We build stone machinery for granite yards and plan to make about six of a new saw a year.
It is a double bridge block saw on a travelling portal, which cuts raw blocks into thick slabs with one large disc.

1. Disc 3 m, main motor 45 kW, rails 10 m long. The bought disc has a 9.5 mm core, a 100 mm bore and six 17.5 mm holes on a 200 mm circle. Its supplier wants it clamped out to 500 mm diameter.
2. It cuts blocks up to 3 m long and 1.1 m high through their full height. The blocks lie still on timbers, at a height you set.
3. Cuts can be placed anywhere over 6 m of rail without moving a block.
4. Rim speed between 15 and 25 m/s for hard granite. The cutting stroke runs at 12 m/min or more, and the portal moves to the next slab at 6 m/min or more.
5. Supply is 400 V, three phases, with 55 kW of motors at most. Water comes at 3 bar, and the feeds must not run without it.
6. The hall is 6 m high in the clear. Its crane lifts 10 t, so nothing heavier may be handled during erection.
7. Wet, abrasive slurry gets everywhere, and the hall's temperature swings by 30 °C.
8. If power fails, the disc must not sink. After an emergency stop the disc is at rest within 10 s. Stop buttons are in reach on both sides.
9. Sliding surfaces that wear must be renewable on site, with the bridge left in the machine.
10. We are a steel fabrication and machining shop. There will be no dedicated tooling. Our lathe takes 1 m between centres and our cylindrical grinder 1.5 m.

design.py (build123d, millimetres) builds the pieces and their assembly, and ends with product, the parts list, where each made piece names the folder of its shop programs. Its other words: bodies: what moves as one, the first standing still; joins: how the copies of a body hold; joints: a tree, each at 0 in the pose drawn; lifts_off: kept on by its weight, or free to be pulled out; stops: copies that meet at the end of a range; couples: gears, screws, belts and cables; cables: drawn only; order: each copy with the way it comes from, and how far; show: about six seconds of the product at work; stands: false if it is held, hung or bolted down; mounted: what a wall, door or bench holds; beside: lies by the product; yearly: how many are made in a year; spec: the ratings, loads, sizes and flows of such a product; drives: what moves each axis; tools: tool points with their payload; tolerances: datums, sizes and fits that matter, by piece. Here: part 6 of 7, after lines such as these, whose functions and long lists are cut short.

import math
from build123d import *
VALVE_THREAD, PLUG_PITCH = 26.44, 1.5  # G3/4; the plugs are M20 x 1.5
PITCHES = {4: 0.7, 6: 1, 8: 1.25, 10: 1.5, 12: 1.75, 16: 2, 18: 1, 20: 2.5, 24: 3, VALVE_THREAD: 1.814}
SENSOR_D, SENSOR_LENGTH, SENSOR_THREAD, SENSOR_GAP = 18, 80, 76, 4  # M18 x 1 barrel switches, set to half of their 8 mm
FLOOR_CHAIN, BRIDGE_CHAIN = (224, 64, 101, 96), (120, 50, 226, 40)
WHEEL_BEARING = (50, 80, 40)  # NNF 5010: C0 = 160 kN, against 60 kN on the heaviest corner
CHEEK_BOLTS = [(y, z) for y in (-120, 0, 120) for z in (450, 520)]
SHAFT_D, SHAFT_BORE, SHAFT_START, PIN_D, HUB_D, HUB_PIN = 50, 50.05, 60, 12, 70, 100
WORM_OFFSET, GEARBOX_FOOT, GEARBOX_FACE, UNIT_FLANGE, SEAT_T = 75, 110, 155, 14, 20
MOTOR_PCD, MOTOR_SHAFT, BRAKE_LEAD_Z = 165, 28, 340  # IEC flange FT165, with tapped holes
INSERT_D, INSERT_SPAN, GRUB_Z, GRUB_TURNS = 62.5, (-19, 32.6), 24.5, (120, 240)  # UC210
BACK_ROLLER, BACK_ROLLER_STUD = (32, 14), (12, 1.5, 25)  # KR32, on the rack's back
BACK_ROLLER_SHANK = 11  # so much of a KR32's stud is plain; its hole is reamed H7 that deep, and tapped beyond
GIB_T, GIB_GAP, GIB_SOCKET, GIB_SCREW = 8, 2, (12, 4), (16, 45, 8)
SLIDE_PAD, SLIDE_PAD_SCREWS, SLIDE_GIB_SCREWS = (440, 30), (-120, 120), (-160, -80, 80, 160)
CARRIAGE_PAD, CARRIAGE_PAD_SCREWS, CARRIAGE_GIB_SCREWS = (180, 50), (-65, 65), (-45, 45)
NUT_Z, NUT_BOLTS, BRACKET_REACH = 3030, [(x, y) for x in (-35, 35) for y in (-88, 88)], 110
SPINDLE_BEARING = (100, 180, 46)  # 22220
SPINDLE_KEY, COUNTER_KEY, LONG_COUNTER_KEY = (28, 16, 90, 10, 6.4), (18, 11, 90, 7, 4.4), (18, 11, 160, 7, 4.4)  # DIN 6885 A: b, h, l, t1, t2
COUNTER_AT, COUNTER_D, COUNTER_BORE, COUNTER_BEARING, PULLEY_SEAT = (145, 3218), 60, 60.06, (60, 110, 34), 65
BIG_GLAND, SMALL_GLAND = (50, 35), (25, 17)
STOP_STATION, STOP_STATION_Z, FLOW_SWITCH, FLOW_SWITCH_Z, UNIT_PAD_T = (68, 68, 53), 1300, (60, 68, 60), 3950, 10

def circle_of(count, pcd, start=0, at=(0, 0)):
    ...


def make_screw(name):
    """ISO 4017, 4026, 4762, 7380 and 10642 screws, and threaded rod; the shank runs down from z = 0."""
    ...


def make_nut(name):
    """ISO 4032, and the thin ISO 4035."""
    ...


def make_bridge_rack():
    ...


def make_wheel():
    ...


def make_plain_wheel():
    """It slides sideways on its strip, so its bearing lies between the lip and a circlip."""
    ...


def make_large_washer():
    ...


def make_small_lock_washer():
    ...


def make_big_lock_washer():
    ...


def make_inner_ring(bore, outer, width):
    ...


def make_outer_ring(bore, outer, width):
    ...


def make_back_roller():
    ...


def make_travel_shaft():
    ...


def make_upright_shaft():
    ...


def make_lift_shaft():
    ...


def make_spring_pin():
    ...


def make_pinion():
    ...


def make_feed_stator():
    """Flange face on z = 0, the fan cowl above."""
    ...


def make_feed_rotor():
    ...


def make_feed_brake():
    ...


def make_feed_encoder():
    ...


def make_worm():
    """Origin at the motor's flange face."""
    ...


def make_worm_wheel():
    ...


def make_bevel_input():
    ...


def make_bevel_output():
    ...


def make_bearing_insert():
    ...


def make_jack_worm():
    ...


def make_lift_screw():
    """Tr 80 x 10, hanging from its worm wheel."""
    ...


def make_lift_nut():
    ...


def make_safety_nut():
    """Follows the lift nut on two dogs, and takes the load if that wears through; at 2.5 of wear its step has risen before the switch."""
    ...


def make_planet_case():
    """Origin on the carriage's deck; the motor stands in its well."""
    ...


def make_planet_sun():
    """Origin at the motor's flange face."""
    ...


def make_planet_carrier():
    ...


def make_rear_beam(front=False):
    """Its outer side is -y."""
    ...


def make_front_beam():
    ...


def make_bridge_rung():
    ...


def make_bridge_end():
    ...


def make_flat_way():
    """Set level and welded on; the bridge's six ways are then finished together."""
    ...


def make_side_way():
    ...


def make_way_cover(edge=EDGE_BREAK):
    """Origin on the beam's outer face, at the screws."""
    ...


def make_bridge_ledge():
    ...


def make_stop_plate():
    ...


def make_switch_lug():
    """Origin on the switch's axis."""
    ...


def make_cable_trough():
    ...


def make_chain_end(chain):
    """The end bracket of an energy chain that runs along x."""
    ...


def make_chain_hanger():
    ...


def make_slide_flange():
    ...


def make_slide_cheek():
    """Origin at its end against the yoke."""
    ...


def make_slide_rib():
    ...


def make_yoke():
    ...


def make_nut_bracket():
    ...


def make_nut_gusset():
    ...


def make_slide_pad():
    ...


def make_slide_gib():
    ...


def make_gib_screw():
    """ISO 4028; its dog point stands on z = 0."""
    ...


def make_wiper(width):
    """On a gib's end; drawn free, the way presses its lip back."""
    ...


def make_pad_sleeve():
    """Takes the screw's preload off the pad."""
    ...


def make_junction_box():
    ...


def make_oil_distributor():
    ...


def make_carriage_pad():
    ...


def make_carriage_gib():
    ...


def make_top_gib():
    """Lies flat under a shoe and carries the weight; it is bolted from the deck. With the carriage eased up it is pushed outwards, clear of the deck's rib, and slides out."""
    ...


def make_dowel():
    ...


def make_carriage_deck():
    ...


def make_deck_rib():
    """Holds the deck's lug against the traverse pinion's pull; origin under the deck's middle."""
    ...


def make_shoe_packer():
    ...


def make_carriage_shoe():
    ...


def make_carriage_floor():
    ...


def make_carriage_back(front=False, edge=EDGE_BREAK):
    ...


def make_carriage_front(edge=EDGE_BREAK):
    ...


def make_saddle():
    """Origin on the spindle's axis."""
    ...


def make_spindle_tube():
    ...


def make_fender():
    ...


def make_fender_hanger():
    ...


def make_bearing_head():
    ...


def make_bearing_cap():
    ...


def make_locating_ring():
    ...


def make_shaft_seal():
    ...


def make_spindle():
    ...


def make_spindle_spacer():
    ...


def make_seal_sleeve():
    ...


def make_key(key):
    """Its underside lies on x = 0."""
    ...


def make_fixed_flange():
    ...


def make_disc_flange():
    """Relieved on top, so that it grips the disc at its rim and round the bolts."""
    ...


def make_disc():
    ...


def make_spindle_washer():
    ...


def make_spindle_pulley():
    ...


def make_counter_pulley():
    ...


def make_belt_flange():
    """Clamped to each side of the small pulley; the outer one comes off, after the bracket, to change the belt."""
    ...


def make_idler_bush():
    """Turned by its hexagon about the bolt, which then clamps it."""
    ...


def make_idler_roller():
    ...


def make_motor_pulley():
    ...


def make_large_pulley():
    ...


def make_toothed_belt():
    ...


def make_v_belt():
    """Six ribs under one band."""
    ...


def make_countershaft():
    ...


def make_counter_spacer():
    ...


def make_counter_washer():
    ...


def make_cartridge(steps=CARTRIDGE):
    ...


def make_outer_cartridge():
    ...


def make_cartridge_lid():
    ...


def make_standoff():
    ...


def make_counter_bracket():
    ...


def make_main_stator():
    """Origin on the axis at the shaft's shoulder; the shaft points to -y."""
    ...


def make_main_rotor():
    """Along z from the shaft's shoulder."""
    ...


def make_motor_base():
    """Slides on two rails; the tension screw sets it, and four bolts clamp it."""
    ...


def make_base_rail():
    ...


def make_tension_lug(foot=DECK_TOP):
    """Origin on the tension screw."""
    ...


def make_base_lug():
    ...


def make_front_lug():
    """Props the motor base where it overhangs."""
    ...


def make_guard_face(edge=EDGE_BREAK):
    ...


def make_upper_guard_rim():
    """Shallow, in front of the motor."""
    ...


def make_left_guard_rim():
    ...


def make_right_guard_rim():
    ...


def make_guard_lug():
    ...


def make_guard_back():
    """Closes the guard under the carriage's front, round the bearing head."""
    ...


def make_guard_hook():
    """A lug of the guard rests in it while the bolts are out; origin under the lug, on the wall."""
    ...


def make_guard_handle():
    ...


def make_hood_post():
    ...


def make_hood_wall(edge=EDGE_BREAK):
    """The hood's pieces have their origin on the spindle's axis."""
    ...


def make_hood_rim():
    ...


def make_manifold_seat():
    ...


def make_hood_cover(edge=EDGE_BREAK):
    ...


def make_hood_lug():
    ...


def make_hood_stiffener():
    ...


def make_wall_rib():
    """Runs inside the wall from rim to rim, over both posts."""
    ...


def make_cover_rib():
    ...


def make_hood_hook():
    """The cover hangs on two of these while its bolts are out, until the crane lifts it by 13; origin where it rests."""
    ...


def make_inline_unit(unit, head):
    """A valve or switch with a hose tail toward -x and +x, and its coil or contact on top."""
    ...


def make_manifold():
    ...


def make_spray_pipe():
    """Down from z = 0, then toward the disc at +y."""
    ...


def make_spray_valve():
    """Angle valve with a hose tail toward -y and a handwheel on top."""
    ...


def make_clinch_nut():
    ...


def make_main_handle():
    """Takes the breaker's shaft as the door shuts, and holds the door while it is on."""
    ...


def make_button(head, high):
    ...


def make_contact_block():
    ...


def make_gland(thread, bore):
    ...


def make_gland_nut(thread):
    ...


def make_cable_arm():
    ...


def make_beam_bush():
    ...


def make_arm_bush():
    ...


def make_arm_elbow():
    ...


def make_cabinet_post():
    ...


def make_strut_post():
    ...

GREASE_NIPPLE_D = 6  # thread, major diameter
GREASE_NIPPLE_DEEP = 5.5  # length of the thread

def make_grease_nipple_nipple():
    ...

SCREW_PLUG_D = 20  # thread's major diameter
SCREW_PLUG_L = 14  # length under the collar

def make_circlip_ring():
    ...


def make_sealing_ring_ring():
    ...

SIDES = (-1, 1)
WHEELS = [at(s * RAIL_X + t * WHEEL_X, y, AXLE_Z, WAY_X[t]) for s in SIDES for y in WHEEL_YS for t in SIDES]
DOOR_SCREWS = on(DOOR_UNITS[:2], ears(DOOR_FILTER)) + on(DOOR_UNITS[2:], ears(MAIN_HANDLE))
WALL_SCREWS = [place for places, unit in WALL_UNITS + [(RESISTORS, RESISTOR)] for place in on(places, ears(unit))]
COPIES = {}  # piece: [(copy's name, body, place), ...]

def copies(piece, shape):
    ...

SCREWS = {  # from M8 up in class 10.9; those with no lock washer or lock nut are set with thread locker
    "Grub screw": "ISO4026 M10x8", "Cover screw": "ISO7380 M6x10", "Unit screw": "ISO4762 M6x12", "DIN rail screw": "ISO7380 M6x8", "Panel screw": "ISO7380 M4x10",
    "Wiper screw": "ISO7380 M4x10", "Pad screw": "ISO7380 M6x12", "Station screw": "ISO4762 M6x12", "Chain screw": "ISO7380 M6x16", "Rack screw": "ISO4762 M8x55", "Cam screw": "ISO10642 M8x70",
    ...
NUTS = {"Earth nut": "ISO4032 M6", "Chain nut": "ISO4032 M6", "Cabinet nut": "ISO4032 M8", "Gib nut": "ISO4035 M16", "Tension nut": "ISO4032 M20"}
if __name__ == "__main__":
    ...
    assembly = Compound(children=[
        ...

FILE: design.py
        *copies("Main handle", make_main_handle()),  # Main handle
        *copies("Panel screw", make_screw(SCREWS["Panel screw"])),  # Panel screw
        *copies("Clinch nut", make_clinch_nut()),  # Clinch nut
        *copies("Key switch", make_button(24, 26)),  # Key switch
        *copies("Stop button", make_button(40, 39)),  # Stop button
        *copies("Start button", make_button(26, 20)),  # Start button
        *copies("Key contacts", make_contact_block()),  # Key contacts
        *copies("Stop contacts", make_contact_block()),  # Stop contacts
        *copies("Start contacts", make_contact_block()),  # Start contacts
        *copies("Big gland", make_gland(*BIG_GLAND)),  # Big gland
        *copies("Big gland nut", make_gland_nut(BIG_GLAND[0])),  # Big gland nut
        *copies("Small gland", make_gland(*SMALL_GLAND)),  # Small gland
        *copies("Small gland nut", make_gland_nut(SMALL_GLAND[0])),  # Small gland nut
        *copies("Cable arm", make_cable_arm()),  # Cable arm
        *copies("Arm bush", make_arm_bush()),  # Arm bush
        *copies("Arm elbow", make_arm_elbow()),  # Arm elbow
        *copies("Cabinet post", make_cabinet_post()),  # Cabinet post
        *copies("Strut post", make_strut_post()),  # Strut post
        *copies("Front beam", make_front_beam()),  # Front beam
        *copies("Rear beam", make_rear_beam()),  # Rear beam
        *copies("Bridge rung", make_bridge_rung()),  # Bridge rung
        *copies("Bridge end", make_bridge_end()),  # Bridge end
        *copies("Flat way", make_flat_way()),  # Flat way
        *copies("Side way", make_side_way()),  # Side way
        *copies("Way cover", make_way_cover()),  # Way cover
        *copies("Bridge ledge", make_bridge_ledge()),  # Bridge ledge
        *copies("Bridge rack", make_bridge_rack()),  # Bridge rack
        *copies("Stop plate", make_stop_plate()),  # Stop plate
        *copies("Switch lug", make_switch_lug()),  # Switch lug
        *copies("Cable trough", make_cable_trough()),  # Cable trough
        *copies("Bridge chain end", make_chain_end(BRIDGE_CHAIN)),  # Bridge chain end
        *copies("Slide flange", make_slide_flange()),  # Slide flange
        *copies("Slide cheek", make_slide_cheek()),  # Slide cheek
        *copies("Slide rib", make_slide_rib()),  # Slide rib
        *copies("Slide bolt", make_screw(SCREWS["Slide bolt"])),  # Slide bolt
        *copies("Yoke", make_yoke()),  # Yoke
        *copies("Yoke bolt", make_screw(SCREWS["Yoke bolt"])),  # Yoke bolt
        *copies("Nut bracket", make_nut_bracket()),  # Nut bracket
        *copies("Nut gusset", make_nut_gusset()),  # Nut gusset
        *copies("Lift nut", make_lift_nut()),  # Lift nut
        *copies("Safety nut", make_safety_nut()),  # Safety nut
        *copies("Nut bolt", make_screw(SCREWS["Nut bolt"])),  # Nut bolt
        *copies("Slide gib", make_slide_gib()),  # Slide gib
        *copies("Gib screw", make_gib_screw()),  # Gib screw
        *copies("Gib nut", make_nut(NUTS["Gib nut"])),  # Gib nut
        *copies("Slide wiper", make_wiper(SLIDE_PAD[1])),  # Slide wiper
        *copies("Wiper screw", make_screw(SCREWS["Wiper screw"])),  # Wiper screw
        *copies("Slide pad", make_slide_pad()),  # Slide pad
        *copies("Pad sleeve", make_pad_sleeve()),  # Pad sleeve
        *copies("Pad screw", make_screw(SCREWS["Pad screw"])),  # Pad screw
        *copies("Junction box", make_junction_box()),  # Junction box
        *copies("Oil distributor", make_oil_distributor()),  # Oil distributor
        *copies("Beam bush", make_beam_bush()),  # Beam bush
        *copies("Carriage deck", make_carriage_deck()),  # Carriage deck
        *copies("Deck rib", make_deck_rib()),  # Deck rib
        *copies("Shoe packer", make_shoe_packer()),  # Shoe packer
        *copies("Carriage shoe", make_carriage_shoe()),  # Carriage shoe
        *copies("Carriage floor", make_carriage_floor()),  # Carriage floor
        *copies("Carriage front", make_carriage_front()),  # Carriage front
        *copies("Carriage back", make_carriage_back()),  # Carriage back
        *copies("Carriage bolt", make_screw(SCREWS["Carriage bolt"])),  # Carriage bolt
        *copies("Dowel", make_dowel()),  # Dowel
        *copies("Top gib", make_top_gib()),  # Top gib
        *copies("Top gib bolt", make_screw(SCREWS["Top gib bolt"])),  # Top gib bolt
        *copies("Carriage gib", make_carriage_gib()),  # Carriage gib
        *copies("Carriage wiper", make_wiper(CARRIAGE_PAD[1])),  # Carriage wiper
        *copies("Chain hanger", make_chain_hanger()),  # Chain hanger
        *copies("Carriage pad", make_carriage_pad()),  # Carriage pad
        *copies("Planet case", make_planet_case()),  # Planet case
        *copies("Planet bolt", make_screw(SCREWS["Planet bolt"])),  # Planet bolt
        *copies("Traverse stator", make_feed_stator()),  # Traverse stator
        *copies("Traverse brake", make_feed_brake()),  # Traverse brake
        *copies("Traverse encoder", make_feed_encoder()),  # Traverse encoder
        *copies("Saddle", make_saddle()),  # Saddle
        *copies("Spindle tube", make_spindle_tube()),  # Spindle tube
        *copies("Fender hanger", make_fender_hanger()),  # Fender hanger
        *copies("Fender", make_fender()),  # Fender
        *copies("Bearing head", make_bearing_head()),  # Bearing head
        *copies("Grease nipple", make_grease_nipple_nipple()),  # Grease nipple
        *copies("Spindle bearing outer ring", make_outer_ring(*SPINDLE_BEARING)),  # Spindle bearing outer ring
        *copies("Locating ring", make_locating_ring()),  # Locating ring
        *copies("Bearing cap", make_bearing_cap()),  # Bearing cap
        *copies("Shaft seal", make_shaft_seal()),  # Shaft seal
        *copies("Cap bolt", make_screw(SCREWS["Cap bolt"])),  # Cap bolt
        *copies("Cartridge", make_cartridge()),  # Cartridge
        *copies("Outer cartridge", make_outer_cartridge()),  # Outer cartridge
        *copies("Counter bearing outer ring", make_outer_ring(*COUNTER_BEARING)),  # Counter bearing outer ring
        *copies("Cartridge lid", make_cartridge_lid()),  # Cartridge lid
        *copies("Cartridge bolt", make_screw(SCREWS["Cartridge bolt"])),  # Cartridge bolt
        *copies("Idler bush", make_idler_bush()),  # Idler bush
        *copies("Idler bolt", make_screw(SCREWS["Idler bolt"])),  # Idler bolt
        *copies("Standoff", make_standoff()),  # Standoff
        *copies("Counter bracket", make_counter_bracket()),  # Counter bracket
        *copies("Large washer", make_large_washer()),  # Large washer
        *copies("Bracket bolt", make_screw(SCREWS["Bracket bolt"])),  # Bracket bolt
        *copies("Motor base", make_motor_base()),  # Motor base
        *copies("Base rail", make_base_rail()),  # Base rail
        *copies("Base clamp bolt", make_screw(SCREWS["Base clamp bolt"])),  # Base clamp bolt
        *copies("Front lug", make_front_lug()),  # Front lug
        *copies("Lug bolt", make_screw(SCREWS["Lug bolt"])),  # Lug bolt
        *copies("Base lug", make_base_lug()),  # Base lug
        *copies("Tension lug", make_tension_lug()),  # Tension lug
        *copies("Tension screw", make_screw(SCREWS["Tension screw"])),  # Tension screw
        *copies("Tension nut", make_nut(NUTS["Tension nut"])),  # Tension nut
        *copies("Main stator", make_main_stator()),  # Main stator
        *copies("Motor foot bolt", make_screw(SCREWS["Motor foot bolt"])),  # Motor foot bolt
        *copies("Guard face", make_guard_face()),  # Guard face
        *copies("Upper guard rim", make_upper_guard_rim()),  # Upper guard rim
        *copies("Left guard rim", make_left_guard_rim()),  # Left guard rim
        *copies("Right guard rim", make_right_guard_rim()),  # Right guard rim
        *copies("Guard lug", make_guard_lug()),  # Guard lug
        *copies("Guard back", make_guard_back()),  # Guard back
        *copies("Guard hook", make_guard_hook()),  # Guard hook
        *copies("Guard handle", make_guard_handle()),  # Guard handle
        *copies("Guard bolt", make_screw(SCREWS["Guard bolt"])),  # Guard bolt
        *copies("Hood post", make_hood_post()),  # Hood post
        *copies("Hood wall", make_hood_wall()),  # Hood wall
        *copies("Hood rim", make_hood_rim()),  # Hood rim
        *copies("Hood stiffener", make_hood_stiffener()),  # Hood stiffener
        *copies("Hood lug", make_hood_lug()),  # Hood lug
        *copies("Wall rib", make_wall_rib()),  # Wall rib
        *copies("Cover rib", make_cover_rib()),  # Cover rib
        *copies("Hood hook", make_hood_hook()),  # Hood hook
        *copies("Flow switch", make_inline_unit(FLOW_SWITCH, 25)),  # Flow switch
        *copies("Hood bolt", make_screw(SCREWS["Hood bolt"])),  # Hood bolt
        *copies("Hood cover", make_hood_cover()),  # Hood cover
        *copies("Hood cover bolt", make_screw(SCREWS["Hood cover bolt"])),  # Hood cover bolt
        *copies("Manifold seat", make_manifold_seat()),  # Manifold seat
        *copies("Manifold", make_manifold()),  # Manifold
        *copies("Sealing ring", make_sealing_ring_ring()),  # Sealing ring
        *copies("Spray pipe", make_spray_pipe()),  # Spray pipe
        *copies("Spray valve", make_spray_valve()),  # Spray valve
        *copies("Manifold bolt", make_screw(SCREWS["Manifold bolt"])),  # Manifold bolt
        *copies("Toothed belt", make_toothed_belt()),  # Toothed belt
        *copies("V belt", make_v_belt()),  # V belt
        *copies("Spindle", make_spindle()),  # Spindle
        *copies("Spindle spacer", make_spindle_spacer()),  # Spindle spacer
        *copies("Spindle key", make_key(SPINDLE_KEY)),  # Spindle key
        *copies("Spindle pulley", make_spindle_pulley()),  # Spindle pulley
        *copies("Seal sleeve", make_seal_sleeve()),  # Seal sleeve
        *copies("Spindle bearing inner ring", make_inner_ring(*SPINDLE_BEARING)),  # Spindle bearing inner ring
        *copies("Fixed flange", make_fixed_flange()),  # Fixed flange
        *copies("Disc flange", make_disc_flange()),  # Disc flange
        *copies("Disc", make_disc()),  # Disc
        *copies("Small lock washer", make_small_lock_washer()),  # Small lock washer
        *copies("Disc bolt", make_screw(SCREWS["Disc bolt"])),  # Disc bolt
        *copies("Spindle washer", make_spindle_washer()),  # Spindle washer
        *copies("Big lock washer", make_big_lock_washer()),  # Big lock washer
        *copies("Spindle bolt", make_screw(SCREWS["Spindle bolt"])),  # Spindle bolt
        *copies("Countershaft", make_countershaft()),  # Countershaft
        *copies("Long counter key", make_key(LONG_COUNTER_KEY)),  # Long counter key
        *copies("Counter key", make_key(COUNTER_KEY)),  # Counter key
        *copies("Counter bearing inner ring", make_inner_ring(*COUNTER_BEARING)),  # Counter bearing inner ring
        *copies("Counter pulley", make_counter_pulley()),  # Counter pulley
        *copies("Belt flange", make_belt_flange()),  # Belt flange
        *copies("Counter spacer", make_counter_spacer()),  # Counter spacer
        *copies("Large pulley", make_large_pulley()),  # Large pulley
        *copies("Counter washer", make_counter_washer()),  # Counter washer
        *copies("Counter bolt", make_screw(SCREWS["Counter bolt"])),  # Counter bolt
        *copies("Idler roller", make_idler_roller()),  # Idler roller
        *copies("Main rotor", make_main_rotor()),  # Main rotor
        *copies("Motor pulley", make_motor_pulley()),  # Motor pulley
        *copies("Worm wheel", make_worm_wheel()),  # Worm wheel
        *copies("Travel shaft", make_travel_shaft()),  # Travel shaft
        *copies("Pillow insert", make_bearing_insert()),  # Pillow insert
        *copies("Grub screw", make_screw(SCREWS["Grub screw"])),  # Grub screw
        *copies("Bevel input", make_bevel_input()),  # Bevel input
        *copies("Spring pin", make_spring_pin()),  # Spring pin
        *copies("Lift shaft", make_lift_shaft()),  # Lift shaft
        *copies("Jack worm", make_jack_worm()),  # Jack worm
        *copies("Feed rotor", make_feed_rotor()),  # Feed rotor
        *copies("Worm", make_worm()),  # Worm
        *copies("Traverse rotor", make_feed_rotor()),  # Traverse rotor
        *copies("Planet sun", make_planet_sun()),  # Planet sun
        *copies("Pinion", make_pinion()),  # Pinion
        *copies("Upright shaft", make_upright_shaft()),  # Upright shaft
        *copies("Flange insert", make_bearing_insert()),  # Flange insert
        *copies("Bevel output", make_bevel_output()),  # Bevel output
        *copies("Planet carrier", make_planet_carrier()),  # Planet carrier
        *copies("Lift screw", make_lift_screw()),  # Lift screw
        *copies("Wheel", make_wheel()),  # Wheel
        *copies("Wheel bearing outer ring", make_outer_ring(*WHEEL_BEARING)),  # Wheel bearing outer ring
        *copies("Plain wheel", make_plain_wheel()),  # Plain wheel
        *copies("Wheel circlip", make_circlip_ring()),  # Wheel circlip
        *copies("Back roller", make_back_roller()),  # Back roller
    ])


# ---------------------------------------------------------------- what each piece is
BLUE, LIGHT, DARK, ALLOY, BRIGHT = "#00a4d8 paint", "#d7d9d0 paint", "#4a4c52 paint", "#8e9298 paint", "bright steel"
S235, S355, STAINLESS = "mild steel S235", "structural steel S355", "stainless steel 304"
MADE = {
    (S355, BLUE): "Rail beam, Left foot, Right foot, Cheek, Pillar base, Column, Pillar web, Pillar head, Jack seat, Lift stop, Stay, Stay shoe, Strut, "
    "Girder flange, Front web, Rear web, Girder end, Front beam, Rear beam, Bridge end, Slide flange, Slide cheek, Slide rib, Yoke, Nut bracket, "
    "Nut gusset, Carriage deck, Deck rib, Shoe packer, Carriage shoe, Carriage floor, Carriage front, Carriage back, Saddle, Spindle tube, Bearing head, "
    "Bearing cap, Cartridge, Outer cartridge, Standoff, Counter bracket, Motor base, Rack post, Pinion carrier, Roller hanger, Lifting eye",
    (S235, BLUE): "Sole plate, Rail spine, Rail end, Rail ledge, Tray arm, Foot cap, Skirt bar, Curtain bar, Pinion guard, Column cap, "
    "Head packer, Stay cheek, Stay head, Tie pad, Shelf, Shelf gusset, Reducer cover, Reducer cover end, Shield post, Pipe lug, Conduit, Downpipe, Tie end, Cross tie, Tie keel, "
    "Girder rung, Knee side, Knee plate, Pipe saddle, Water pipe, Gearbox seat, Riser, Screen back, Screen wing, Screen floor, Screen roof, "
    "Deep screen wing, Deep screen floor, Deep screen roof, Screen hanger, Hose hook, Platform beam, Platform joist, Platform lug, Platform deck, Handrail, Knee rail, Cable arm, Cabinet post, Strut post, "
    "Bridge rung, Bridge ledge, Stop plate, Switch lug, Cable trough, Cartridge lid, Front lug, Base rail, Base lug, Tension lug, Guard face, Upper guard rim, Left guard rim, "
    "Right guard rim, Guard lug, Hood post, Hood wall, Hood rim, Hood stiffener, Hood lug, Hood cover, Manifold seat, Guard back, Guard hook, Guard handle, "
    "Wall rib, Cover rib, Hood hook, Unit pad, Fender, Fender hanger, Chain hanger, Chain pad, Screen chute, Deep screen chute, Seam strip",
    (S235, LIGHT): "Cabinet shell, Cabinet floor, Cabinet roof, Cabinet sill, Cabinet door, Door stile, Door rail, Backplate boss, Tray rail",
    (S235, "#b23aa6 paint"): "Laser foot, Laser leg, Laser table",
    (S235, "zinc steel"): "Limit cam, Skirt clamp, Curtain clamp, Belt flange, Axle washer, Spindle washer, Counter washer, Backplate, Manifold, Spray pipe, Float bush",
    (S355, BRIGHT): "Pillar way, Flat way, Side way, Axle, Spindle spacer, Locating ring",
    ("wear steel 450 HB", BRIGHT): "Running strip",
    ("steel C45", BRIGHT): "Rack, Bridge rack, Wheel, Plain wheel, Fixed flange, Disc flange, Counter spacer, Travel shaft, Lift shaft, Slide gib, Carriage gib, Top gib",
    ("steel C45", BLUE): "Upright shaft",  # its ends stay bare; no painted length passes through a bore
    ("alloy steel 42CrMo4", BRIGHT): "Pinion, Spindle, Countershaft",
    (STAINLESS, "stainless steel"): "Rail cover, Way cover, Pillar shield, Cheek shim",
    ("stainless steel 420", "stainless steel"): "Seal sleeve",
    ("acetal (POM)", "#ece8dc plastic"): "Slide pad, Carriage pad",
    ("rubber EPDM", "black rubber"): "Skirt",
    ("rubber EPDM", "#77716e rubber"): "Curtain",
}
FEED_MOTOR = "brake motor IEC 100L, flange FT165, 3 kW, 400 V, 6.4 A, 1430 rpm, 32 N m brake, 1024 line encoder"
TRAVERSE_MOTOR_NAME = "brake motor IEC 100L, long core, flange FT165, 4 kW, 400 V, 8.4 A, 1430 rpm, 32 N m brake, 1024 line encoder"
MAIN_MOTOR_NAME = "three-phase foot motor IEC 225M B3, 45 kW, 400 V, 81 A, 1475 rpm, IP55"
WORM_BOX = "worm gearbox, 75 between centres, 7.5:1, with two sleeve couplings for shafts 50"
BEVEL_BOX = "bevel gearbox 8:1, 600 N m, hollow shafts 50"
PLANET_BOX = "planetary gearbox 33:1, 1000 N m, shaft 50"
JACK = "screw jack 100 kN: worm gearbox 6:1 with lead screw Tr80x10, bronze nut and safety nut"
IDLER_NAME = "belt tension roller 160 x 178 with sealed bearings, on an eccentric bush"
PILLOW, OVAL = "pillow block bearing P210 with insert UC210", "flanged bearing FL210 with insert UC210"
IRON, STEEL, RACE, GREY = "cast iron", "steel C45", "bearing steel 100Cr6", "light grey plastic"
BOUGHT = {  # name as sold, material, finish, kilograms
    "Feed stator": (FEED_MOTOR, "aluminium A380", "#7b7880 paint", 20), "Feed rotor": (FEED_MOTOR, STEEL, BRIGHT, 11),
    "Feed brake": (FEED_MOTOR, STEEL, "zinc steel", 5), "Feed encoder": (FEED_MOTOR, "aluminium A380", DARK, 0.4),
    "Traverse stator": (TRAVERSE_MOTOR_NAME, "aluminium A380", "#7b7880 paint", 23), "Traverse rotor": (TRAVERSE_MOTOR_NAME, STEEL, BRIGHT, 13),
    "Traverse brake": (TRAVERSE_MOTOR_NAME, STEEL, "zinc steel", 5), "Traverse encoder": (TRAVERSE_MOTOR_NAME, "aluminium A380", DARK, 0.4),
    "Main stator": (MAIN_MOTOR_NAME, IRON, ALLOY, 235), "Main rotor": (MAIN_MOTOR_NAME, STEEL, BRIGHT, 110),
    "Worm case": (WORM_BOX, IRON, "#5d6678 paint", 18), "Worm": (WORM_BOX, STEEL, BRIGHT, 1.7), "Worm wheel": (WORM_BOX, "phosphor bronze", "bronze", 5),
    "Bevel case": (BEVEL_BOX, IRON, DARK, 22), "Bevel input": (BEVEL_BOX, STEEL, BRIGHT, 1.7), "Bevel output": (BEVEL_BOX, STEEL, BRIGHT, 4.6),
    "Planet case": (PLANET_BOX, IRON, DARK, 26), "Planet sun": (PLANET_BOX, STEEL, BRIGHT, 0.9), "Planet carrier": (PLANET_BOX, STEEL, BRIGHT, 5.8),
    "Jack case": (JACK, IRON, ALLOY, 30), "Jack bearing": (JACK, RACE, BRIGHT, 0.9), "Jack worm": (JACK, STEEL, BRIGHT, 3.5),
    "Lift screw": (JACK, STEEL, BRIGHT, 106), "Lift nut": (JACK, "phosphor bronze", "bronze", 14), "Safety nut": (JACK, "phosphor bronze", "bronze", 4.3),
    "Pillow block": (PILLOW, IRON, BLUE, 2.02), "Pillow ring": (PILLOW, RACE, BRIGHT, 0.429), "Pillow insert": (PILLOW, RACE, BRIGHT, 0.351),
    "Flange unit": (OVAL, IRON, BLUE, 1.42), "Flange ring": (OVAL, RACE, BRIGHT, 0.429), "Flange insert": (OVAL, RACE, BRIGHT, 0.351),
    **{f"{use} bearing {ring_name} ring": (name, RACE, BRIGHT, kg / 2) for ring_name in ("inner", "outer") for use, name, kg in (
        ("Wheel", "sealed double row cylindrical roller bearing NNF 5010, 50 x 80 x 40", 0.76), ("Spindle", "spherical roller bearing 22220 E", 4.9), ("Counter", "sealed spherical roller bearing BS2-2212-2RS, 60 x 110 x 34", 1.3))},
    "Shaft seal": ("rotary shaft seal 120 x 150 x 12, type AS, nbr", "rubber", "black rubber", 0.1),
    "Disc": ("diamond saw blade 3000 x 9.5, bore 100, 160 segments", "spring steel", "#7a4b3d paint", 515),
    "Spindle key": ("parallel key DIN6885 A 28 x 16 x 90, steel C45", STEEL, BRIGHT, 0.295),
    "Counter key": ("parallel key DIN6885 A 18 x 11 x 90, steel C45", STEEL, BRIGHT, 0.134),
    "Long counter key": ("parallel key DIN6885 A 18 x 11 x 160, steel C45", STEEL, BRIGHT, 0.243),
    "Spring pin": ("slotted spring pin ISO 8752 12 x 70", "spring steel", "blackened steel", 0.04),
    "Wheel circlip": ("bore circlip DIN 472 80 x 2.5, groove 83.5 x 2.65", "spring steel", "blackened steel", 0.024),
    "Spindle pulley": ("timing pulley 80-14M-170 with taper bush 4040, bore 100", IRON, "blackened steel", 66),
    "Counter pulley": ("timing pulley 30-14M-170, steel, bore 65", STEEL, "blackened steel", 12.3),
    "Large pulley": ("V-belt pulley SPB 710 x 6 with taper bush 4040, bore 60", IRON, "blackened steel", 95),
    "Motor pulley": ("V-belt pulley SPB 160 x 6 with taper bush 3020, bore 60", IRON, "blackened steel", 12),
    "Toothed belt": ("timing belt 1890-14M, 170 wide, carbon cords", "rubber", "black rubber", 2.6),
    "V belt": ("banded V-belt 6 x XPB 2900", "rubber", "black rubber", 4),
    "Idler bush": (IDLER_NAME, STEEL, "zinc steel", 11.5), "Idler roller": (IDLER_NAME, STEEL, "zinc steel", 17.8),
    "Grease nipple": ("grease nipple M6, DIN 71412 A, straight", "zinc steel", "zinc steel", 0.003),
    "Plug": ("screw plug DIN908 M20x1.5, steel, hexagon socket 10", S235, "zinc steel", 0.042),
    "Sealing ring": ("flat sealing ring DIN 7603 20 x 24 x 1.5, copper, for M20", "copper, annealed", "copper", 0.002),
    "Small lock washer": ("wedge-locking washer pair M16, 17 x 25.4 x 3.4", "spring steel", "zinc steel", 0.007),
    "Big lock washer": ("wedge-locking washer pair M24, 25.3 x 39 x 3.4", "spring steel", "zinc steel", 0.017),
    "Pipe tail": ("weld-in hose tail DN25 with worm-drive clip, for 42.4 pipe", S235, BLUE, 0.45),
    "Downpipe tail": ("weld-in hose tail DN25 with worm-drive clip, for 33.7 pipe", S235, BLUE, 0.3),
    "Gauge tail": ("weld-in hose tail DN25 with worm-drive clip and gauge port, for 33.7 pipe", S235, BLUE, 0.32),
    "Oil distributor": ("single-line oil metering block, 6 outlets and through ports", STEEL, "zinc steel", 0.9),
    "Door gasket": ("self-adhesive hollow EPDM door seal 20 x 8", "rubber EPDM", "black rubber", 0.12),
    "Large washer": ("heavy washer DIN 6340 M16, 17 x 45 x 6, 350 HV", STEEL, "zinc steel", 0.064),
    "Gib screw": ("set screw with dog point ISO 4028 M16 x 45", STEEL, "blackened steel", 0.061),
    "Slide wiper": ("steel-backed way wiper, nbr lip, 30 wide", "rubber", "black rubber", 0.005),
    "Carriage wiper": ("steel-backed way wiper, nbr lip, 50 wide", "rubber", "black rubber", 0.008),
    **{name: ("sealed cam follower bearing KR32 PP", RACE, BRIGHT, kg) for name, kg in (("Back roller stud", 0.058), ("Back roller", 0.05))},
    "Floor chain end": ("energy chain 208 x 42 inside, R100, 4 m, with two end brackets", "PA6-GF30", "black plastic", 0.15),
    "Bridge chain end": ("energy chain 104 x 36 inside, R225, 2.6 m, with two end brackets", "PA6-GF30", "black plastic", 0.1),
    "Solenoid valve": ("solenoid water valve DN25, Kv 11, 24 V 10 W, normally closed, with hose tails", "brass CW617N", "brass", 1.6),
    "Flow switch": ("water flow switch DN25, 24 V, set to 60 L/min, with hose tails", "brass CW617N", "brass", 1.1),
    "Braking resistor": ("braking resistor 40 ohm, 1 kW, 15 kW for 5 s, IP65, in a guard", "aluminium 6063-T6", ALLOY, 4),
    "Door fan": ("cabinet filter fan 400 V 70 W, 550 m3/h, cut-out 292, IP55", "ABS", GREY, 3.2),
    "Door outlet": ("cabinet outlet filter, cut-out 292, IP55", "ABS", GREY, 0.9),
    "Main handle": ("door-coupled rotary handle with door interlock, padlockable, IP65", "PA6", "red plastic", 0.2),
    "Stop station": ("emergency stop button in a flanged box 68 x 68 x 53, 40 mm mushroom, 2 NC", "PC", "yellow plastic", 0.17),
    "Station button": ("emergency stop button in a flanged box 68 x 68 x 53, 40 mm mushroom, 2 NC", "PA6", "red plastic", 0.03),
    "Earth lug": ("crimp ring lug M6, 16 mm2", "copper", "zinc steel", 0.006),
    "Beam bush": ("push-in cable bush for a 60 hole", "HDPE", "black plastic", 0.011),
    "Buffer": ("rubber buffer 50 x 50, stud M10", "rubber", "black rubber", 0.15),
    "Sensor": ("inductive proximity switch M18 x 1, 24 V, 8 mm", "brass C360", "nickel", 0.08),
    "Sensor nut": ("lock nut M18 x 1 for proximity switches", "brass C360", "nickel", 0.008),
    "Junction box": ("junction box IP66 with 12 signal terminals", "aluminium A380", LIGHT, 1.2),
    "Spray valve": ("angle stop valve DN25, Kv 15, with hose tail and G3/4 outlet", "brass CW617N", "#d8442a paint", 1.1),
    "Arm elbow": ("butt-weld elbow EN 10253-2, 88.9 x 3.2, 90 degrees", S235, BLUE, 1.2),
    **{name: ("weld-on bullet hinge 16 x 100 with tabs", S235, LIGHT, 0.09) for name in ("Hinge pin", "Hinge socket")},
    "Door lock": ("quarter-turn cabinet lock for a double-bit key, with ramped tongue", "zinc", "black plastic", 0.1), "Lock tongue": ("quarter-turn cabinet lock for a double-bit key, with ramped tongue", "zinc", "zinc steel", 0.04),
    "Main inverter": ("frequency inverter 45 kW, 400 V, 90 A, safe torque off, brake chopper, with heat sink and fan", "PC", DARK, 27),
    "Feed inverter": ("frequency inverter 4 kW, 400 V, 9.5 A, encoder input, safe torque off, with heat sink and fan", "PC", DARK, 2),
    "Main breaker": ("moulded-case circuit breaker and main switch, 3 poles, 125 A, with rotary drive and shaft", "PC", GREY, 1.9),
    "Contactor": ("line contactor 115 A AC-3, coil 24 V", "PC", GREY, 2.5),
    "PLC": ("PLC 24 V, 24 inputs, 16 outputs, 3 counters", "PC", DARK, 0.9),
    "Safety relay": ("safety relay 24 V, four two-channel inputs, four instant and three delayed outputs", "PC", "yellow plastic", 0.5),
    "Brake relays": ("three brake contactors with rectifiers, coils 24 V", "PC", GREY, 0.9),
    "Feed breakers": ("four motor circuit breakers, 3 poles, 16 A", "PC", GREY, 1.4),
    "Power supply": ("DIN rail power supply 400 V to 24 V, 10 A", "PC", ALLOY, 1.1),
    "Terminal strip": ("DIN rail terminal blocks with earth terminals, 16 ways", "PA6", GREY, 0.6),
    "DIN rail": ("top hat rail EN 60715 35 x 7.5, 800 long", S235, "zinc steel", 0.27),
    "Vent": ("cabinet filter fan 24 V 4 W, 25 m3/h, cut-out 92", "ABS", "grey plastic", 0.3),
    "Operator panel": ("touch panel 10 inch, 24 V, IP65", "PC", DARK, 1.5),
    "Water switch": ("water pressure switch 1 to 6 bar, 24 V", "PC", "#1f6fae plastic", 0.7),
    "Oiler": ("central lubrication pump 24 V with tank", "PA6", "black plastic", 2), "Oiler tank": ("central lubrication pump 24 V with tank", "PA6", "yellow plastic", 0.3),
    "Key switch": ("panel key switch 22 mm, 2 positions", "PA6", "black plastic", 0.04),
    "Stop button": ("emergency stop button 22 mm, 40 mm head, twist release", "PA6", "red plastic", 0.03),

    "Start button": ("push button 22 mm", "PA6", "green plastic", 0.02),
    "Pad sleeve": ("compression limiter 6.2 x 8 x 4.5", S235, "zinc steel", 0.001),
    "Arm bush": ("push-in cable bush for 88.9 pipe", "HDPE", "black plastic", 0.015),
    "Conduit bush": ("push-in cable bush for 60.3 pipe", "HDPE", "black plastic", 0.01),
    **{f"{size} gland{part}": (f"cable gland M{d} with locknut, nylon, IP68", "PA6", GREY, 0.02) for size, d in (("Big", BIG_GLAND[0]), ("Small", SMALL_GLAND[0])) for part in ("", " nut")},
    "Line laser": ("battery line laser, red, IP65", "aluminium 6061-T6", "black paint", 0.6),
}
CONTACTS = {"Key contacts": "Key switch", "Stop contacts": "Stop button", "Start contacts": "Start button"}
BOUGHT |= {name: (BOUGHT[head][0], "PA6", "grey plastic", 0.03) for name, head in CONTACTS.items()}
THREADS = {  # male, diameter, pitch, spots, from z, to z
    **{name: (False, 10, 1.5, circle_of(4, MOTOR_PCD, 45), 0, UNIT_FLANGE) for name in ("Feed stator", "Traverse stator")},
    "Lift nut": (False, 12, 1.75, NUT_BOLTS, 0, -30),
    "Buffer": (True, 10, 1.5, [(0, 0)], 0, -18), "Sensor": (True, SENSOR_D, 1, [(0, 0)], 0, SENSOR_THREAD),
    "Sensor nut": (False, SENSOR_D, 1, [(0, 0)], 0, 4), "Spray valve": (True, VALVE_THREAD, PITCHES[VALVE_THREAD], [(0, 0)], 0, -14),
    "Plug": (True, SCREW_PLUG_D, PLUG_PITCH, [(0, 0)], -2.25, -SCREW_PLUG_L), "Grease nipple": (True, GREASE_NIPPLE_D, 1, [(0, 0)], -GREASE_NIPPLE_DEEP, 0),
    "Door lock": (True, 22, 1.5, [(0, 0)], 0, -28), "Lock tongue": (False, 22, 1.5, [(0, 0)], -2, -26),
    **{name: (True, 22, 1.5, [(0, 0)], 0, -14) for name in ("Key switch", "Stop button", "Start button")},
    **{name: (False, 22, 1.5, [(0, 0)], -2, -16) for name in CONTACTS},
    "Gib screw": (True, GIB_SCREW[0], PITCHES[GIB_SCREW[0]], [(0, 0)], GIB_SCREW[1], GIB_SCREW[2]),
    "Back roller stud": (True, *BACK_ROLLER_STUD[:2], [(0, 0)], BACK_ROLLER_SHANK, BACK_ROLLER_STUD[2]),
    "Big gland": (True, BIG_GLAND[0], 1.5, [(0, 0)], 0, -12), "Big gland nut": (False, BIG_GLAND[0], 1.5, [(0, 0)], 0, 6),
    "Small gland": (True, 25, 1.5, [(0, 0)], 0, -12), "Small gland nut": (False, 25, 1.5, [(0, 0)], 0, 6),
}
PIECES = {name: {"folder": name.lower().replace(" ", "_"), "material": material, "finish": finish} for (material, finish), listed in MADE.items() for name in listed.split(", ")}
PIECES |= {name: {"bought": sold, "material": material, "finish": finish, "grams": round(kg * 1000)} for name, (sold, material, finish, kg) in BOUGHT.items()}
PIECES["Stone block"] = {"bought": "quarried granite block", "material": "granite", "finish": "#8a756c paint", "prop": True}
PIECES["Sleeper"] = {"bought": "timber sleeper 200 x 200", "material": "oak", "finish": "oak", "prop": True}
PIECES |= {name: {"bought": sold} for name, sold in (SCREWS | NUTS | {"Pillow washer": "ISO7089 M16", "Dowel": "ISO2338 12x50", "Clinch nut": "CLINCH M4", "Earth stud": "STUD M6x16"}).items()}
for name, (male, d, pitch, spots, z0, z1) in THREADS.items():
    PIECES[name]["threads"] = [{"male": male, "d": d, "pitch": pitch, "from": [x, y, z0], "to": [x, y, z1]} for x, y in spots]
for name in ("Pillow insert", "Flange insert"):
    PIECES[name]["threads"] = [{"male": False, "d": 10, "pitch": 1.5, "from": [*circle_of(1, INSERT_D, turn)[0], GRUB_Z], "to": [*circle_of(1, SHAFT_D, turn)[0], GRUB_Z]} for turn in GRUB_TURNS]
for name in ("Toothed belt", "V belt"):
    PIECES[name]["flexible"] = True


# ---------------------------------------------------------------- joins
def chosen(piece):
    """The copies of a piece; "Buffer/bridge" takes only those on that body."""
    name, _, body = piece.partition("/")
    return [(copy, place) for copy, owner, place in COPIES[name] if body in ("", owner)]


def one(piece, k=0):
    return chosen(piece)[k][0]


def joined(how, piece, other, count=1):
    """Joins each copy of a piece to the nearest copies of the other."""
    nearest = lambda place: sorted(chosen(other), key=lambda c: (c[1].position - place.position).length)[:count]
    return [[copy, mate, how] for copy, place in chosen(piece) for mate, _ in nearest(place)]


def in_turn(how, piece, mates):
    """Joins the copies of a piece to these copies, one to one."""
    return [[copy, mate, how] for (copy, _), mate in zip(chosen(piece), mates)]


WELDS = [  # MAG fillet and butt welds; their beads are not drawn
    ("Sole plate", "Rail beam"), ("Running strip", "Rail beam"), ("Rail spine", "Rail beam"), ("Rail end", "Rail beam"), ("Rack post", "Rail beam"),
    ("Rack post", "Rail ledge"), ("Tray arm", "Rail beam"), ("Tray arm", "Tray rail", 2), ("Laser leg", "Laser foot"), ("Laser leg", "Laser table"),
    ("Left foot", "Foot cap", 2), ("Right foot", "Foot cap", 2), ("Left foot", "Skirt bar"), ("Right foot", "Skirt bar"),
    ("Axle", "Cheek"), ("Left foot", "Pinion guard"), ("Right foot", "Pinion guard"),
    ("Column", "Pillar base"), ("Column cap", "Column"), ("Pillar web", "Column", 2), ("Pillar way", "Column"), ("Head packer", "Column"), ("Head packer", "Pillar head"),
    ("Jack seat", "Column", 2), ("Lift stop", "Pillar web"), ("Lift stop", "Column"), ("Curtain bar", "Column", 2), ("Shield post", "Pillar way"), ("Screen hanger", "Pillar way"),
    ("Stay", "Stay shoe"), ("Stay head", "Stay"), ("Stay cheek", "Stay"), ("Stay cheek", "Stay head"), ("Stay cheek", "Column"), ("Strut", "Stay"), ("Strut", "Column"), ("Tie pad", "Stay"), ("Tie pad", "Strut"),
    ("Shelf", "Stay"), ("Shelf gusset", "Stay"), ("Shelf gusset", "Shelf"), ("Reducer cover end", "Reducer cover"),
    ("Pipe lug", "Stay"), ("Pipe lug", "Conduit"), ("Pipe lug", "Downpipe"), ("Downpipe tail", "Downpipe"), ("Gauge tail", "Downpipe"), ("Pipe tail", "Water pipe"),
    ("Tie end", "Cross tie"), ("Cross tie", "Tie keel"), ("Cross tie", "Gearbox seat"), ("Cross tie", "Riser"),
    ("Front web", "Girder flange", 2), ("Rear web", "Girder flange", 2), ("Girder rung", "Front web"), ("Girder rung", "Rear web"),
    ("Girder end", "Front web"), ("Girder end", "Rear web"), ("Girder end", "Girder flange", 4), ("Knee side", "Girder end"), ("Knee side", "Girder flange"),
    ("Knee plate", "Knee side", 2), ("Pipe saddle", "Girder flange"), ("Pipe saddle", "Water pipe"),
    ("Deep screen wing", "Screen back"), ("Deep screen floor", "Screen back"), ("Deep screen roof", "Screen back"),
    ("Screen wing", "Screen back"), ("Screen floor", "Screen back"), ("Screen roof", "Screen back"), ("Hose hook", "Screen back"),
    ("Platform joist", "Platform beam", 2), ("Platform lug", "Platform beam"), ("Platform beam", "Platform deck"), ("Handrail", "Platform deck"), ("Knee rail", "Handrail"),
    ("Cabinet floor", "Cabinet shell"), ("Cabinet roof", "Cabinet shell"), ("Cabinet floor", "Cabinet sill"), ("Cabinet roof", "Cabinet sill"), ("Door stile", "Cabinet door"), ("Door rail", "Cabinet door"),
    ("Backplate boss", "Cabinet shell"), ("Hinge pin", "Cabinet shell"), ("Hinge socket", "Cabinet door"),
    ("Cabinet post", "Cabinet roof"), ("Cabinet post", "Cable arm"), ("Strut post", "Strut"), ("Strut post", "Cable arm"), ("Arm elbow", "Cable arm"),
    *[(piece, beam) for piece in ("Bridge rung", "Bridge end", "Stop plate") for beam in ("Front beam", "Rear beam")],
    ("Front beam", "Flat way", 2), ("Rear beam", "Flat way", 2), ("Front beam", "Side way"), ("Rear beam", "Side way"), ("Bridge ledge", "Front beam"),
    ("Stop plate", "Switch lug"), ("Nut bracket", "Switch lug"), ("Bridge rung", "Cable trough"), ("Slide flange", "Slide cheek"), ("Slide rib", "Slide cheek"), ("Slide rib", "Slide flange"),
    ("Nut bracket", "Yoke"), ("Nut gusset", "Yoke"), ("Nut gusset", "Nut bracket"),
    ("Deck rib", "Carriage deck"), ("Shoe packer", "Carriage deck"), ("Carriage shoe", "Shoe packer"), ("Saddle", "Carriage floor"), ("Saddle", "Spindle tube"), ("Bearing head", "Spindle tube"),
    ("Standoff", "Carriage front"), ("Hood post", "Carriage back"), ("Base lug", "Motor base"), ("Tension lug", "Carriage deck"), ("Base rail", "Carriage deck"),
    ("Guard back", "Carriage front"), ("Guard hook", "Carriage front"), ("Fender hanger", "Spindle tube"), ("Fender hanger", "Fender"), ("Chain hanger", "Carriage deck"),
    ("Wall rib", "Hood wall"), ("Wall rib", "Hood rim"), ("Cover rib", "Hood cover"), ("Hood hook", "Hood rim"), ("Roller hanger", "Pinion carrier"), ("Chain pad", "Platform joist"),
    ("Screen chute", "Screen back"), ("Deep screen chute", "Screen back"),
    ("Upper guard rim", "Guard face"), ("Left guard rim", "Guard face"), ("Right guard rim", "Guard face"),
    ("Hood rim", "Hood wall"), ("Hood stiffener", "Hood wall"), ("Hood lug", "Hood rim"), ("Manifold seat", "Hood rim"), ("Spray pipe", "Manifold"),
]
PRESSED = [
    ("Wheel bearing inner ring", "Axle"), ("Wheel", "Wheel bearing outer ring"), ("Plain wheel", "Wheel bearing outer ring"), ("Shaft seal", "Bearing cap"),
    ("Arm bush", "Cable arm"), ("Conduit bush", "Conduit"), ("Beam bush", "Front beam"),
    ("Spindle bearing inner ring", "Spindle"), ("Counter bearing inner ring", "Countershaft"),
    ("Counter pulley", "Countershaft"), ("Fixed flange", "Spindle"),  # both are keyed, and shrunk on
    ("Motor pulley", "Main rotor"), ("Large pulley", "Countershaft"), ("Spindle pulley", "Spindle"),  # keyed, and gripped by their taper bushes
    ("Carriage front", "Dowel", 4), ("Carriage back", "Dowel", 4),
    ("Spring pin/travel shaft", "Travel shaft"), ("Spring pin/lift shaft", "Lift shaft"),
    ("Spring pin/left pinion", "Upright shaft"), ("Spring pin/right pinion", "Upright shaft"), ("Spring pin/traverse pinion", "Planet carrier"),
]
DIN_UNITS = ("PLC", "Safety relay", "Brake relays", "Feed breakers", "Power supply", "Terminal strip")
SNAPPED = [(unit, "DIN rail") for unit in DIN_UNITS] + [("Wheel circlip", "Plain wheel")]
JOINS = [j for how, pairs in (("weld", WELDS), ("press", PRESSED), ("snap", SNAPPED)) for p in pairs for j in joined(how, *p)]
JOINS += [[a, b, "weld"] for a, b in (
    ("Rail beam-1", "Rail beam-2"), ("Rail beam-3", "Rail beam-4"), ("Rail ledge-1", "Rail ledge-2"), ("Rail ledge-3", "Rail ledge-4"), ("Cross tie-1", "Cross tie-2"),
    ("Gearbox seat-2", "Girder rung-4"), ("Gearbox seat-2", "Girder rung-5"), ("Riser-3", "Girder rung-2"), ("Riser-4", "Girder rung-7"),
    ("Guard lug-1", "Left guard rim-1"), ("Guard lug-2", "Left guard rim-1"), ("Guard lug-3", "Right guard rim-1"))]
JOINS += in_turn("weld", "Lifting eye", ("Girder rung-9", "Girder rung-10", "Screen roof-1", "Deep screen roof-1", "Upper guard rim-1", "Hood cover-1", "Hood cover-1"))
JOINS += in_turn("weld", "Unit pad", ("Stay-1", "Stay-2", "Screen wing-2", "Deep screen wing-2", "Hood wall-1"))
JOINS += in_turn("weld", "Seam strip", ("Screen wing-2", "Deep screen wing-2", "Deep screen wing-2")) + in_turn("weld", "Guard handle", ("Guard face-1", "Left guard rim-1"))
JOINS += in_turn("press", "Earth stud", ("Cabinet shell-1", "Cabinet shell-1", "Cabinet door-1", "Platform deck-1"))
JOINS += in_turn("press", "Clinch nut", ["Cabinet shell-1"] * len(WALL_SCREWS) + ["Cabinet door-1"] * len(DOOR_SCREWS))
JOINS += joined("glue", "Door stile", "Door gasket") + joined("glue", "Door rail", "Door gasket") + joined("rests", "Stone block", "Sleeper", 2)

# ---------------------------------------------------------------- order of assembly
UP, DOWN, FRONT, BACK, LEFT, RIGHT = (0, 0, 1), (0, 0, -1), (0, -1, 0), (0, 1, 0), (-1, 0, 0), (1, 0, 0)
OUT = lambda place: RIGHT if place.position.X > 0 else LEFT
IN = lambda place: LEFT if place.position.X > 0 else RIGHT
ASIDE = lambda place: BACK if place.position.Y > 0 else FRONT
HEAD = lambda place: tuple(round(v, 6) for v in Plane(place).z_dir)
TAIL = lambda place: tuple(-v for v in HEAD(place))
ACROSS = lambda place: tuple(round(v, 6) for v in Plane(place).x_dir)


def put(listed, way=UP, travel=300, pick=slice(None), singly=False):
    """Steps for the pieces listed, one after the other; those joined by + are one unit and go in together."""
    steps = []
    for unit in listed.split(", "):
        batches = {}
        for k, parts in enumerate(zip(*(chosen(piece)[pick] for piece in unit.split(" + ")))):
            direction = way(parts[0][1]) if callable(way) else way
            batches.setdefault((direction, k if singly else 0), []).extend(copy for copy, _ in parts)
        steps += [{"put": names, "from": list(direction), "travel": travel} for (direction, _), names in batches.items()]
    return steps


def screw(listed, pick=slice(None), singly=False):
    return [step for piece in listed.split(", ") for step in put(piece, HEAD, int(SCREWS[piece.partition("/")[0]].rpartition("x")[2]) + 2, pick, singly)]


def by_way_of(steps, *moves):
    """The same steps, with further moves on the way out."""
    return [{"put": step["put"], "path": [[v * step["travel"] for v in step["from"]], *moves]} for step in steps]


def group(name, steps, way=UP, travel=300):
    return [{"group": name, "steps": steps}, {"put": ["@" + name], "from": list(way), "travel": travel}]


def hung(name, steps, rise, away):
    """A cover that is lowered onto its hooks."""
    return [{"group": name, "steps": steps}, {"put": ["@" + name], "path": [[0, 0, rise], [0, away, 0]]}]


def half(listed, k, way=UP, travel=300, singly=False):
    """As put, for the left (0) or the right (1) half of each piece's copies."""
    steps = []
    for unit in listed.split(", "):
        count = len(chosen(unit.partition(" + ")[0])) // 2
        steps += put(unit, way, travel, slice(k * count, (k + 1) * count), singly)
    return steps


def only(k, count=1):
    return slice(k * count, (k + 1) * count)


def motor_unit(kind, k, way):
    return [{"put": [one(f"{kind} {part}", k) for part in ("stator", "brake", "encoder", "rotor")], "from": list(way), "travel": 300}]


def gib_unit(kind, body, k, gib, *path):
    """Builds a pad on its gib, and slides it in along the way."""
    place = chosen(f"{kind} pad")[k][1]
    steps = [{"put": [gib]}] + put(f"{kind} pad", HEAD, 50, only(k)) + put(f"Pad sleeve/{body}", HEAD, 20, only(k, 2)) + screw(f"Pad screw/{body}", only(k, 2))
    steps += put(f"{kind} wiper", HEAD(place), 30, only(k, 2)) + screw(f"Wiper screw/{body}", only(k, 4))
    name = f"{kind.lower()} gib {k + 1}"
    return [{"group": name, "steps": steps}, {"put": ["@" + name], "path": list(path)}]


HANDS = (("left", LEFT), ("right", RIGHT))
QUARTERS = [(s, t) for s in SIDES for t in SIDES]
ORDER = put("Sole plate") + put("Rail beam, Running strip, Rail spine", singly=True) + put("Rack post, Tray arm", OUT) + put("Rail ledge", singly=True)
ORDER += put("Tray rail, Rail cover") + put("Rack", singly=True) + put("Limit cam") + screw("Cover screw/rails, Rack screw/rails, Cam screw")
ORDER += put("Floor chain end/rails") + screw("Chain screw/rails") + by_way_of(put("Chain nut/rails", DOWN, 20), [-500, 0, 0])
feet = [put(f"{hand.title()} foot") + half("Foot cap", k, ASIDE) + half("Skirt bar", k, IN) + half("Pinion guard", k, OUT) for k, (hand, _) in enumerate(HANDS)]
for k, place in enumerate(WHEELS):
    wheel = put("Wheel" if k < 4 else "Plain wheel", HEAD, 100, only(k % 4)) + put("Wheel bearing outer ring + Wheel bearing inner ring", HEAD, 100, only(k))
    wheel += put(f"Wheel circlip/wheel {k + 1}", HEAD, 30)
    truck = put("Cheek", UP, 100, only(k)) + put("Axle", TAIL, 100, only(k)) + group(f"wheel {k + 1}", wheel, TAIL(place), 100)
    truck += put("Axle washer", HEAD, 50, only(k)) + screw("Axle bolt", only(k))
    feet[k // 4] += put("Cheek shim", HEAD(place), 50, only(k)) + group(f"cheek {k + 1}", truck, HEAD(place), 150) + screw("Cheek bolt", only(k, len(CHEEK_BOLTS)))
for k, (hand, _) in enumerate(HANDS):
    feet[k] += group(f"{hand} pinion carrier", half("Pinion carrier, Roller hanger, Back roller stud + Back roller", k, DOWN, 50), DOWN)
    feet[k] += half("Float bush, Flange unit + Flange ring + Flange insert", k, UP, 100) + screw("Flange unit bolt", only(k, 2), singly=True)
ORDER += group("left foot", feet[0], FRONT, 5000) + group("right foot", feet[1], FRONT, 5000)  # rolled on from the end
ORDER += put("Rail end", ASIDE) + put("Plug/rails, Buffer/rails", HEAD, 30)
for k, (hand, outward) in enumerate(HANDS):
    frame = half("Pillar base, Column", k) + half("Pillar web, Head packer, Pillar head", k, IN) + half("Jack seat, Lift stop, Pillar way, Shield post, Screen hanger", k, OUT, 400)
    frame += half("Buffer/portal", k, HEAD, 30) + half("Column cap", k) + half("Strut, Stay cheek, Stay head, Stay", k, FRONT)
    frame += half("Stay shoe", k, DOWN) + half("Tie pad", k, IN) + by_way_of(put("Unit pad", HEAD, 20, only(k)), [500 * outward[0], 0, 0]) + half("Shelf, Shelf gusset", k, OUT)
    frame += put("Curtain bar", IN) if k else put("Strut post") + group("pipes", put("Pipe lug") + put("Conduit, Downpipe", TAIL, 3000) + put("Downpipe tail, Gauge tail", HEAD, 30), RIGHT) + put("Conduit bush", HEAD, 30)
    ORDER += group(f"{hand} side frame", frame)
ORDER += screw("Base bolt", singly=True) + put("Sensor/portal, Sensor nut/portal", HEAD, 85, only(1, 2))

bridge = put("Front beam") + put("Bridge ledge, Bridge rung, Stop plate, Rear beam", BACK) + put("Cable trough", UP, 600, singly=True) + put("Switch lug", DOWN, 300, only(0, 2)) + put("Bridge end", OUT)
bridge += put("Flat way, Side way", ASIDE) + put("Bridge rack", UP, 400) + screw("Rack screw/bridge")
bridge += put("Buffer/bridge, Beam bush, Oil distributor/bridge", HEAD, 30) + screw("Unit screw/bridge", slice(2, None)) + put("Sensor/bridge, Sensor nut/bridge", HEAD, 90, only(0, 2))
bridge += put("Bridge chain end/bridge", UP, 600) + screw("Chain screw/bridge") + put("Chain nut/bridge", DOWN, 150)
deck = put("Carriage deck, Base rail, Tension lug") + put("Shoe packer, Carriage shoe, Chain hanger, Deck rib, Bridge chain end/carriage", DOWN) + screw("Chain screw/carriage")
floor = put("Spindle tube") + put("Saddle", UP) + put("Bearing head", TAIL) + put("Carriage floor") + put("Fender hanger, Fender", DOWN)
bridge += group("carriage deck", deck) + put("Way cover", ASIDE) + screw("Cover screw/bridge") + group("carriage floor", floor, DOWN)
bridge += group("carriage front", put("Carriage front, Standoff, Guard hook", FRONT) + put("Guard back", DOWN), FRONT) + group("carriage back", put("Carriage back, Hood post", BACK), BACK)
bridge += put("Dowel", HEAD, 55) + screw("Carriage bolt")
for k, ((gib, _), (s, t)) in enumerate(zip(chosen("Top gib") + chosen("Carriage gib"), 3 * QUARTERS)):
    bridge += gib_unit("Carriage", "carriage", k, gib, *([[0, 45 * t, 0], [600 * s, 0, 0], [0, -245 * t, 0], [0, 0, 300]] if k < 4 else [[260 * s, 0, 0], [0, 500 * t, 0]]))
ORDER += group("bridge", bridge + screw("Top gib bolt") + put("Gib screw/carriage, Gib nut/carriage", HEAD, 50), BACK, 1500)
for k in range(4):
    slide = put("Slide cheek", UP, 100, only(k)) + put("Slide flange", IN, 100, only(k)) + put("Slide rib", ASIDE, 100, only(k, 3))
    ORDER += group(f"slide {k + 1}", slide, HANDS[k // 2][1], 600)
ORDER += screw("Slide bolt") + put("Junction box", FRONT, 50) + screw("Unit screw/bridge", only(0, 2))

top = put("Front web") + put("Girder rung, Rear web", BACK) + put("Gearbox seat", UP, 500, only(1)) + put("Riser", UP, 500, only(1, 2))
top += put("Girder flange", DOWN, 100, only(0, 2)) + put("Girder flange", UP, 100, only(1, 2)) + put("Girder end", OUT) + put("Knee side, Knee plate", DOWN, 600)
ORDER += group("top beam", top + put("Lifting eye", UP, 100, only(0, 2)) + put("Pipe saddle") + put("Water pipe", RIGHT, 6000) + put("Pipe tail", HEAD, 30), UP, 1200) + screw("Girder bolt", singly=True)
tie = put("Tie keel") + put("Cross tie", singly=True) + put("Tie end", OUT) + put("Gearbox seat", UP, 100, only(0)) + put("Riser", UP, 100, only(0, 2))
ORDER += group("cross tie", tie, DOWN, 300) + put("Tie bolt", HEAD, 500)

for k, axis in enumerate(("travel", "lift")):
    ORDER += [{"put": [one("Worm case", k), one(f"Worm/{axis} rotor"), one(f"Worm wheel/{axis} shaft")], "path": [[0, 0, 5], [0, -50, 0], [0, 0, 500]]}]
ORDER += screw("Gearbox bolt") + motor_unit("Feed", 0, UP) + motor_unit("Feed", 1, FRONT) + screw("Motor bolt/portal")
ORDER += by_way_of(put("Pillow block + Pillow ring + Pillow insert", UP, 5, singly=True) + put("Pillow washer", UP, 5) + screw("Pillow bolt"), [100, 0, 0], [0, -80, 0], [0, 0, 500])
ORDER += put("Travel shaft, Lift shaft", OUT, 3700)
for k, (hand, outward) in enumerate(HANDS):
    ORDER += half("Jack case + Jack bearing + Jack worm + Lift screw + Lift nut + Safety nut", k, OUT, 500)
    yoke = half("Yoke", k) + half("Nut bracket, Nut gusset", k, IN) + put("Switch lug", DOWN, 100, only(2 + k)) + put("Sensor/bridge, Sensor nut/bridge", HEAD, 90, only(2 + k))
    ORDER += group(f"{hand} yoke", yoke, outward, 500) + by_way_of(screw("Nut bolt", only(k, 4)), [0, 0, 800], [500 * outward[0], 0, 0])
    ORDER += half("Pinion", k, OUT) + half("Upright shaft", k, UP, 2000)
    ORDER += [step | {"aside": {one("Travel shaft", k): [-SHAFT_START * outward[0], 0, 0]}} for step in half("Bevel case + Bevel input + Bevel output", k)]
ORDER += screw("Jack bolt, Yoke bolt, Bevel bolt") + screw("Grub screw/travel shaft, Grub screw/left pinion, Grub screw/right pinion", singly=True)
for k, ((gib, _), (s, t)) in enumerate(zip(chosen("Slide gib"), 2 * QUARTERS)):
    ORDER += gib_unit("Slide", "bridge", k, gib, [0, 0, 560], [500 * s, 0, 0])
ORDER += put("Gib screw/bridge, Gib nut/bridge", HEAD, 50)
ORDER += by_way_of(screw("Grub screw/lift shaft"), [20, 0, 0], [0, 0, 500])
ORDER += put("Spring pin/travel shaft, Spring pin/lift shaft, Spring pin/left pinion, Spring pin/right pinion", HEAD, 75) + put("Sensor/portal", HEAD, 85, only(0, 2))
ORDER += by_way_of(put("Sensor nut/portal", HEAD, 70, only(0, 2)), [-400, 0, 0])
for k, (hand, outward) in enumerate(HANDS):
    ORDER += group(f"{hand} reducer cover", half("Reducer cover", k) + half("Reducer cover end", k, OUT), outward)
ORDER += screw("Cover screw/portal")

traverse = put("Planet case + Planet sun + Planet carrier") + motor_unit("Traverse", 0, UP) + screw("Motor bolt/carriage")
traverse += put("Pinion/traverse pinion", DOWN, 100) + put("Spring pin/traverse pinion", HEAD, 75)
ORDER += group("traverse drive", traverse, UP, 400) + screw("Planet bolt", singly=True)
ORDER += put("Locating ring, Spindle", BACK, 1500) + put("Spindle spacer", BACK, 1300)
ORDER += put("Spindle bearing outer ring + Spindle bearing inner ring, Seal sleeve", ASIDE, 350)
for k, way in enumerate((FRONT, BACK)):
    cap = half("Bearing cap", k) + half("Shaft seal", k, way, 50, singly=True)
    ORDER += group(f"bearing cap {k + 1}", cap, way)
ORDER += screw("Cap bolt") + put("Grease nipple", HEAD, 30) + put("Spindle key", ACROSS, 30) + put("Spindle pulley", FRONT, 200)
COUNTER_RINGS = "Counter bearing outer ring + Counter bearing inner ring"
ORDER += put("Cartridge", FRONT) + half(COUNTER_RINGS, 0, FRONT) + put("Cartridge lid", FRONT) + screw("Cartridge bolt", only(0, 4)) + put("Countershaft", FRONT) + half("Belt flange", 0, FRONT, 400)
ORDER += put("Long counter key", ACROSS, 30) + put("Counter pulley, Toothed belt, Idler bush + Idler roller", FRONT, 400) + screw("Idler bolt") + half("Belt flange", 1, FRONT)
ORDER += half("Counter spacer", 0, FRONT) + put("Counter bracket", FRONT) + half("Large washer", 0, HEAD, 30) + screw("Bracket bolt") + put("Outer cartridge", FRONT)
ORDER += half(COUNTER_RINGS + ", Counter spacer", 1, FRONT) + put("Counter key", ACROSS, 30) + screw("Cartridge bolt", only(1, 4)) + put("Sensor/carriage, Sensor nut/carriage", FRONT, 100)
ORDER += put("Large pulley, Counter washer, Small lock washer/countershaft", FRONT, 200) + put("Front lug", FRONT, 100) + screw("Counter bolt, Lug bolt")
ORDER += group("motor base", put("Motor base, Base lug"), FRONT, 700) + half("Large washer", 1, HEAD, 30) + put("Tension nut") + screw("Tension screw, Base clamp bolt")
ORDER += put("Main stator + Main rotor") + screw("Motor foot bolt") + put("Motor pulley", FRONT, 200)
ORDER += [{"put": ["V belt-1"], "in_place": "wound"}]  # it is endless, and is laid on with the base slid to the right
hood = put("Hood wall") + put("Hood rim, Wall rib, Hood lug, Hood hook", BACK) + put("Hood stiffener, Unit pad/carriage", FRONT) + put("Manifold seat")
ORDER += group("hood", hood, BACK, 400) + screw("Hood bolt") + put("Flow switch, Oil distributor/carriage", HEAD, 30)
ORDER += by_way_of(screw("Unit screw/carriage", only(0, 4)), [0, -1500, 0]) + screw("Unit screw/carriage", slice(4, None))
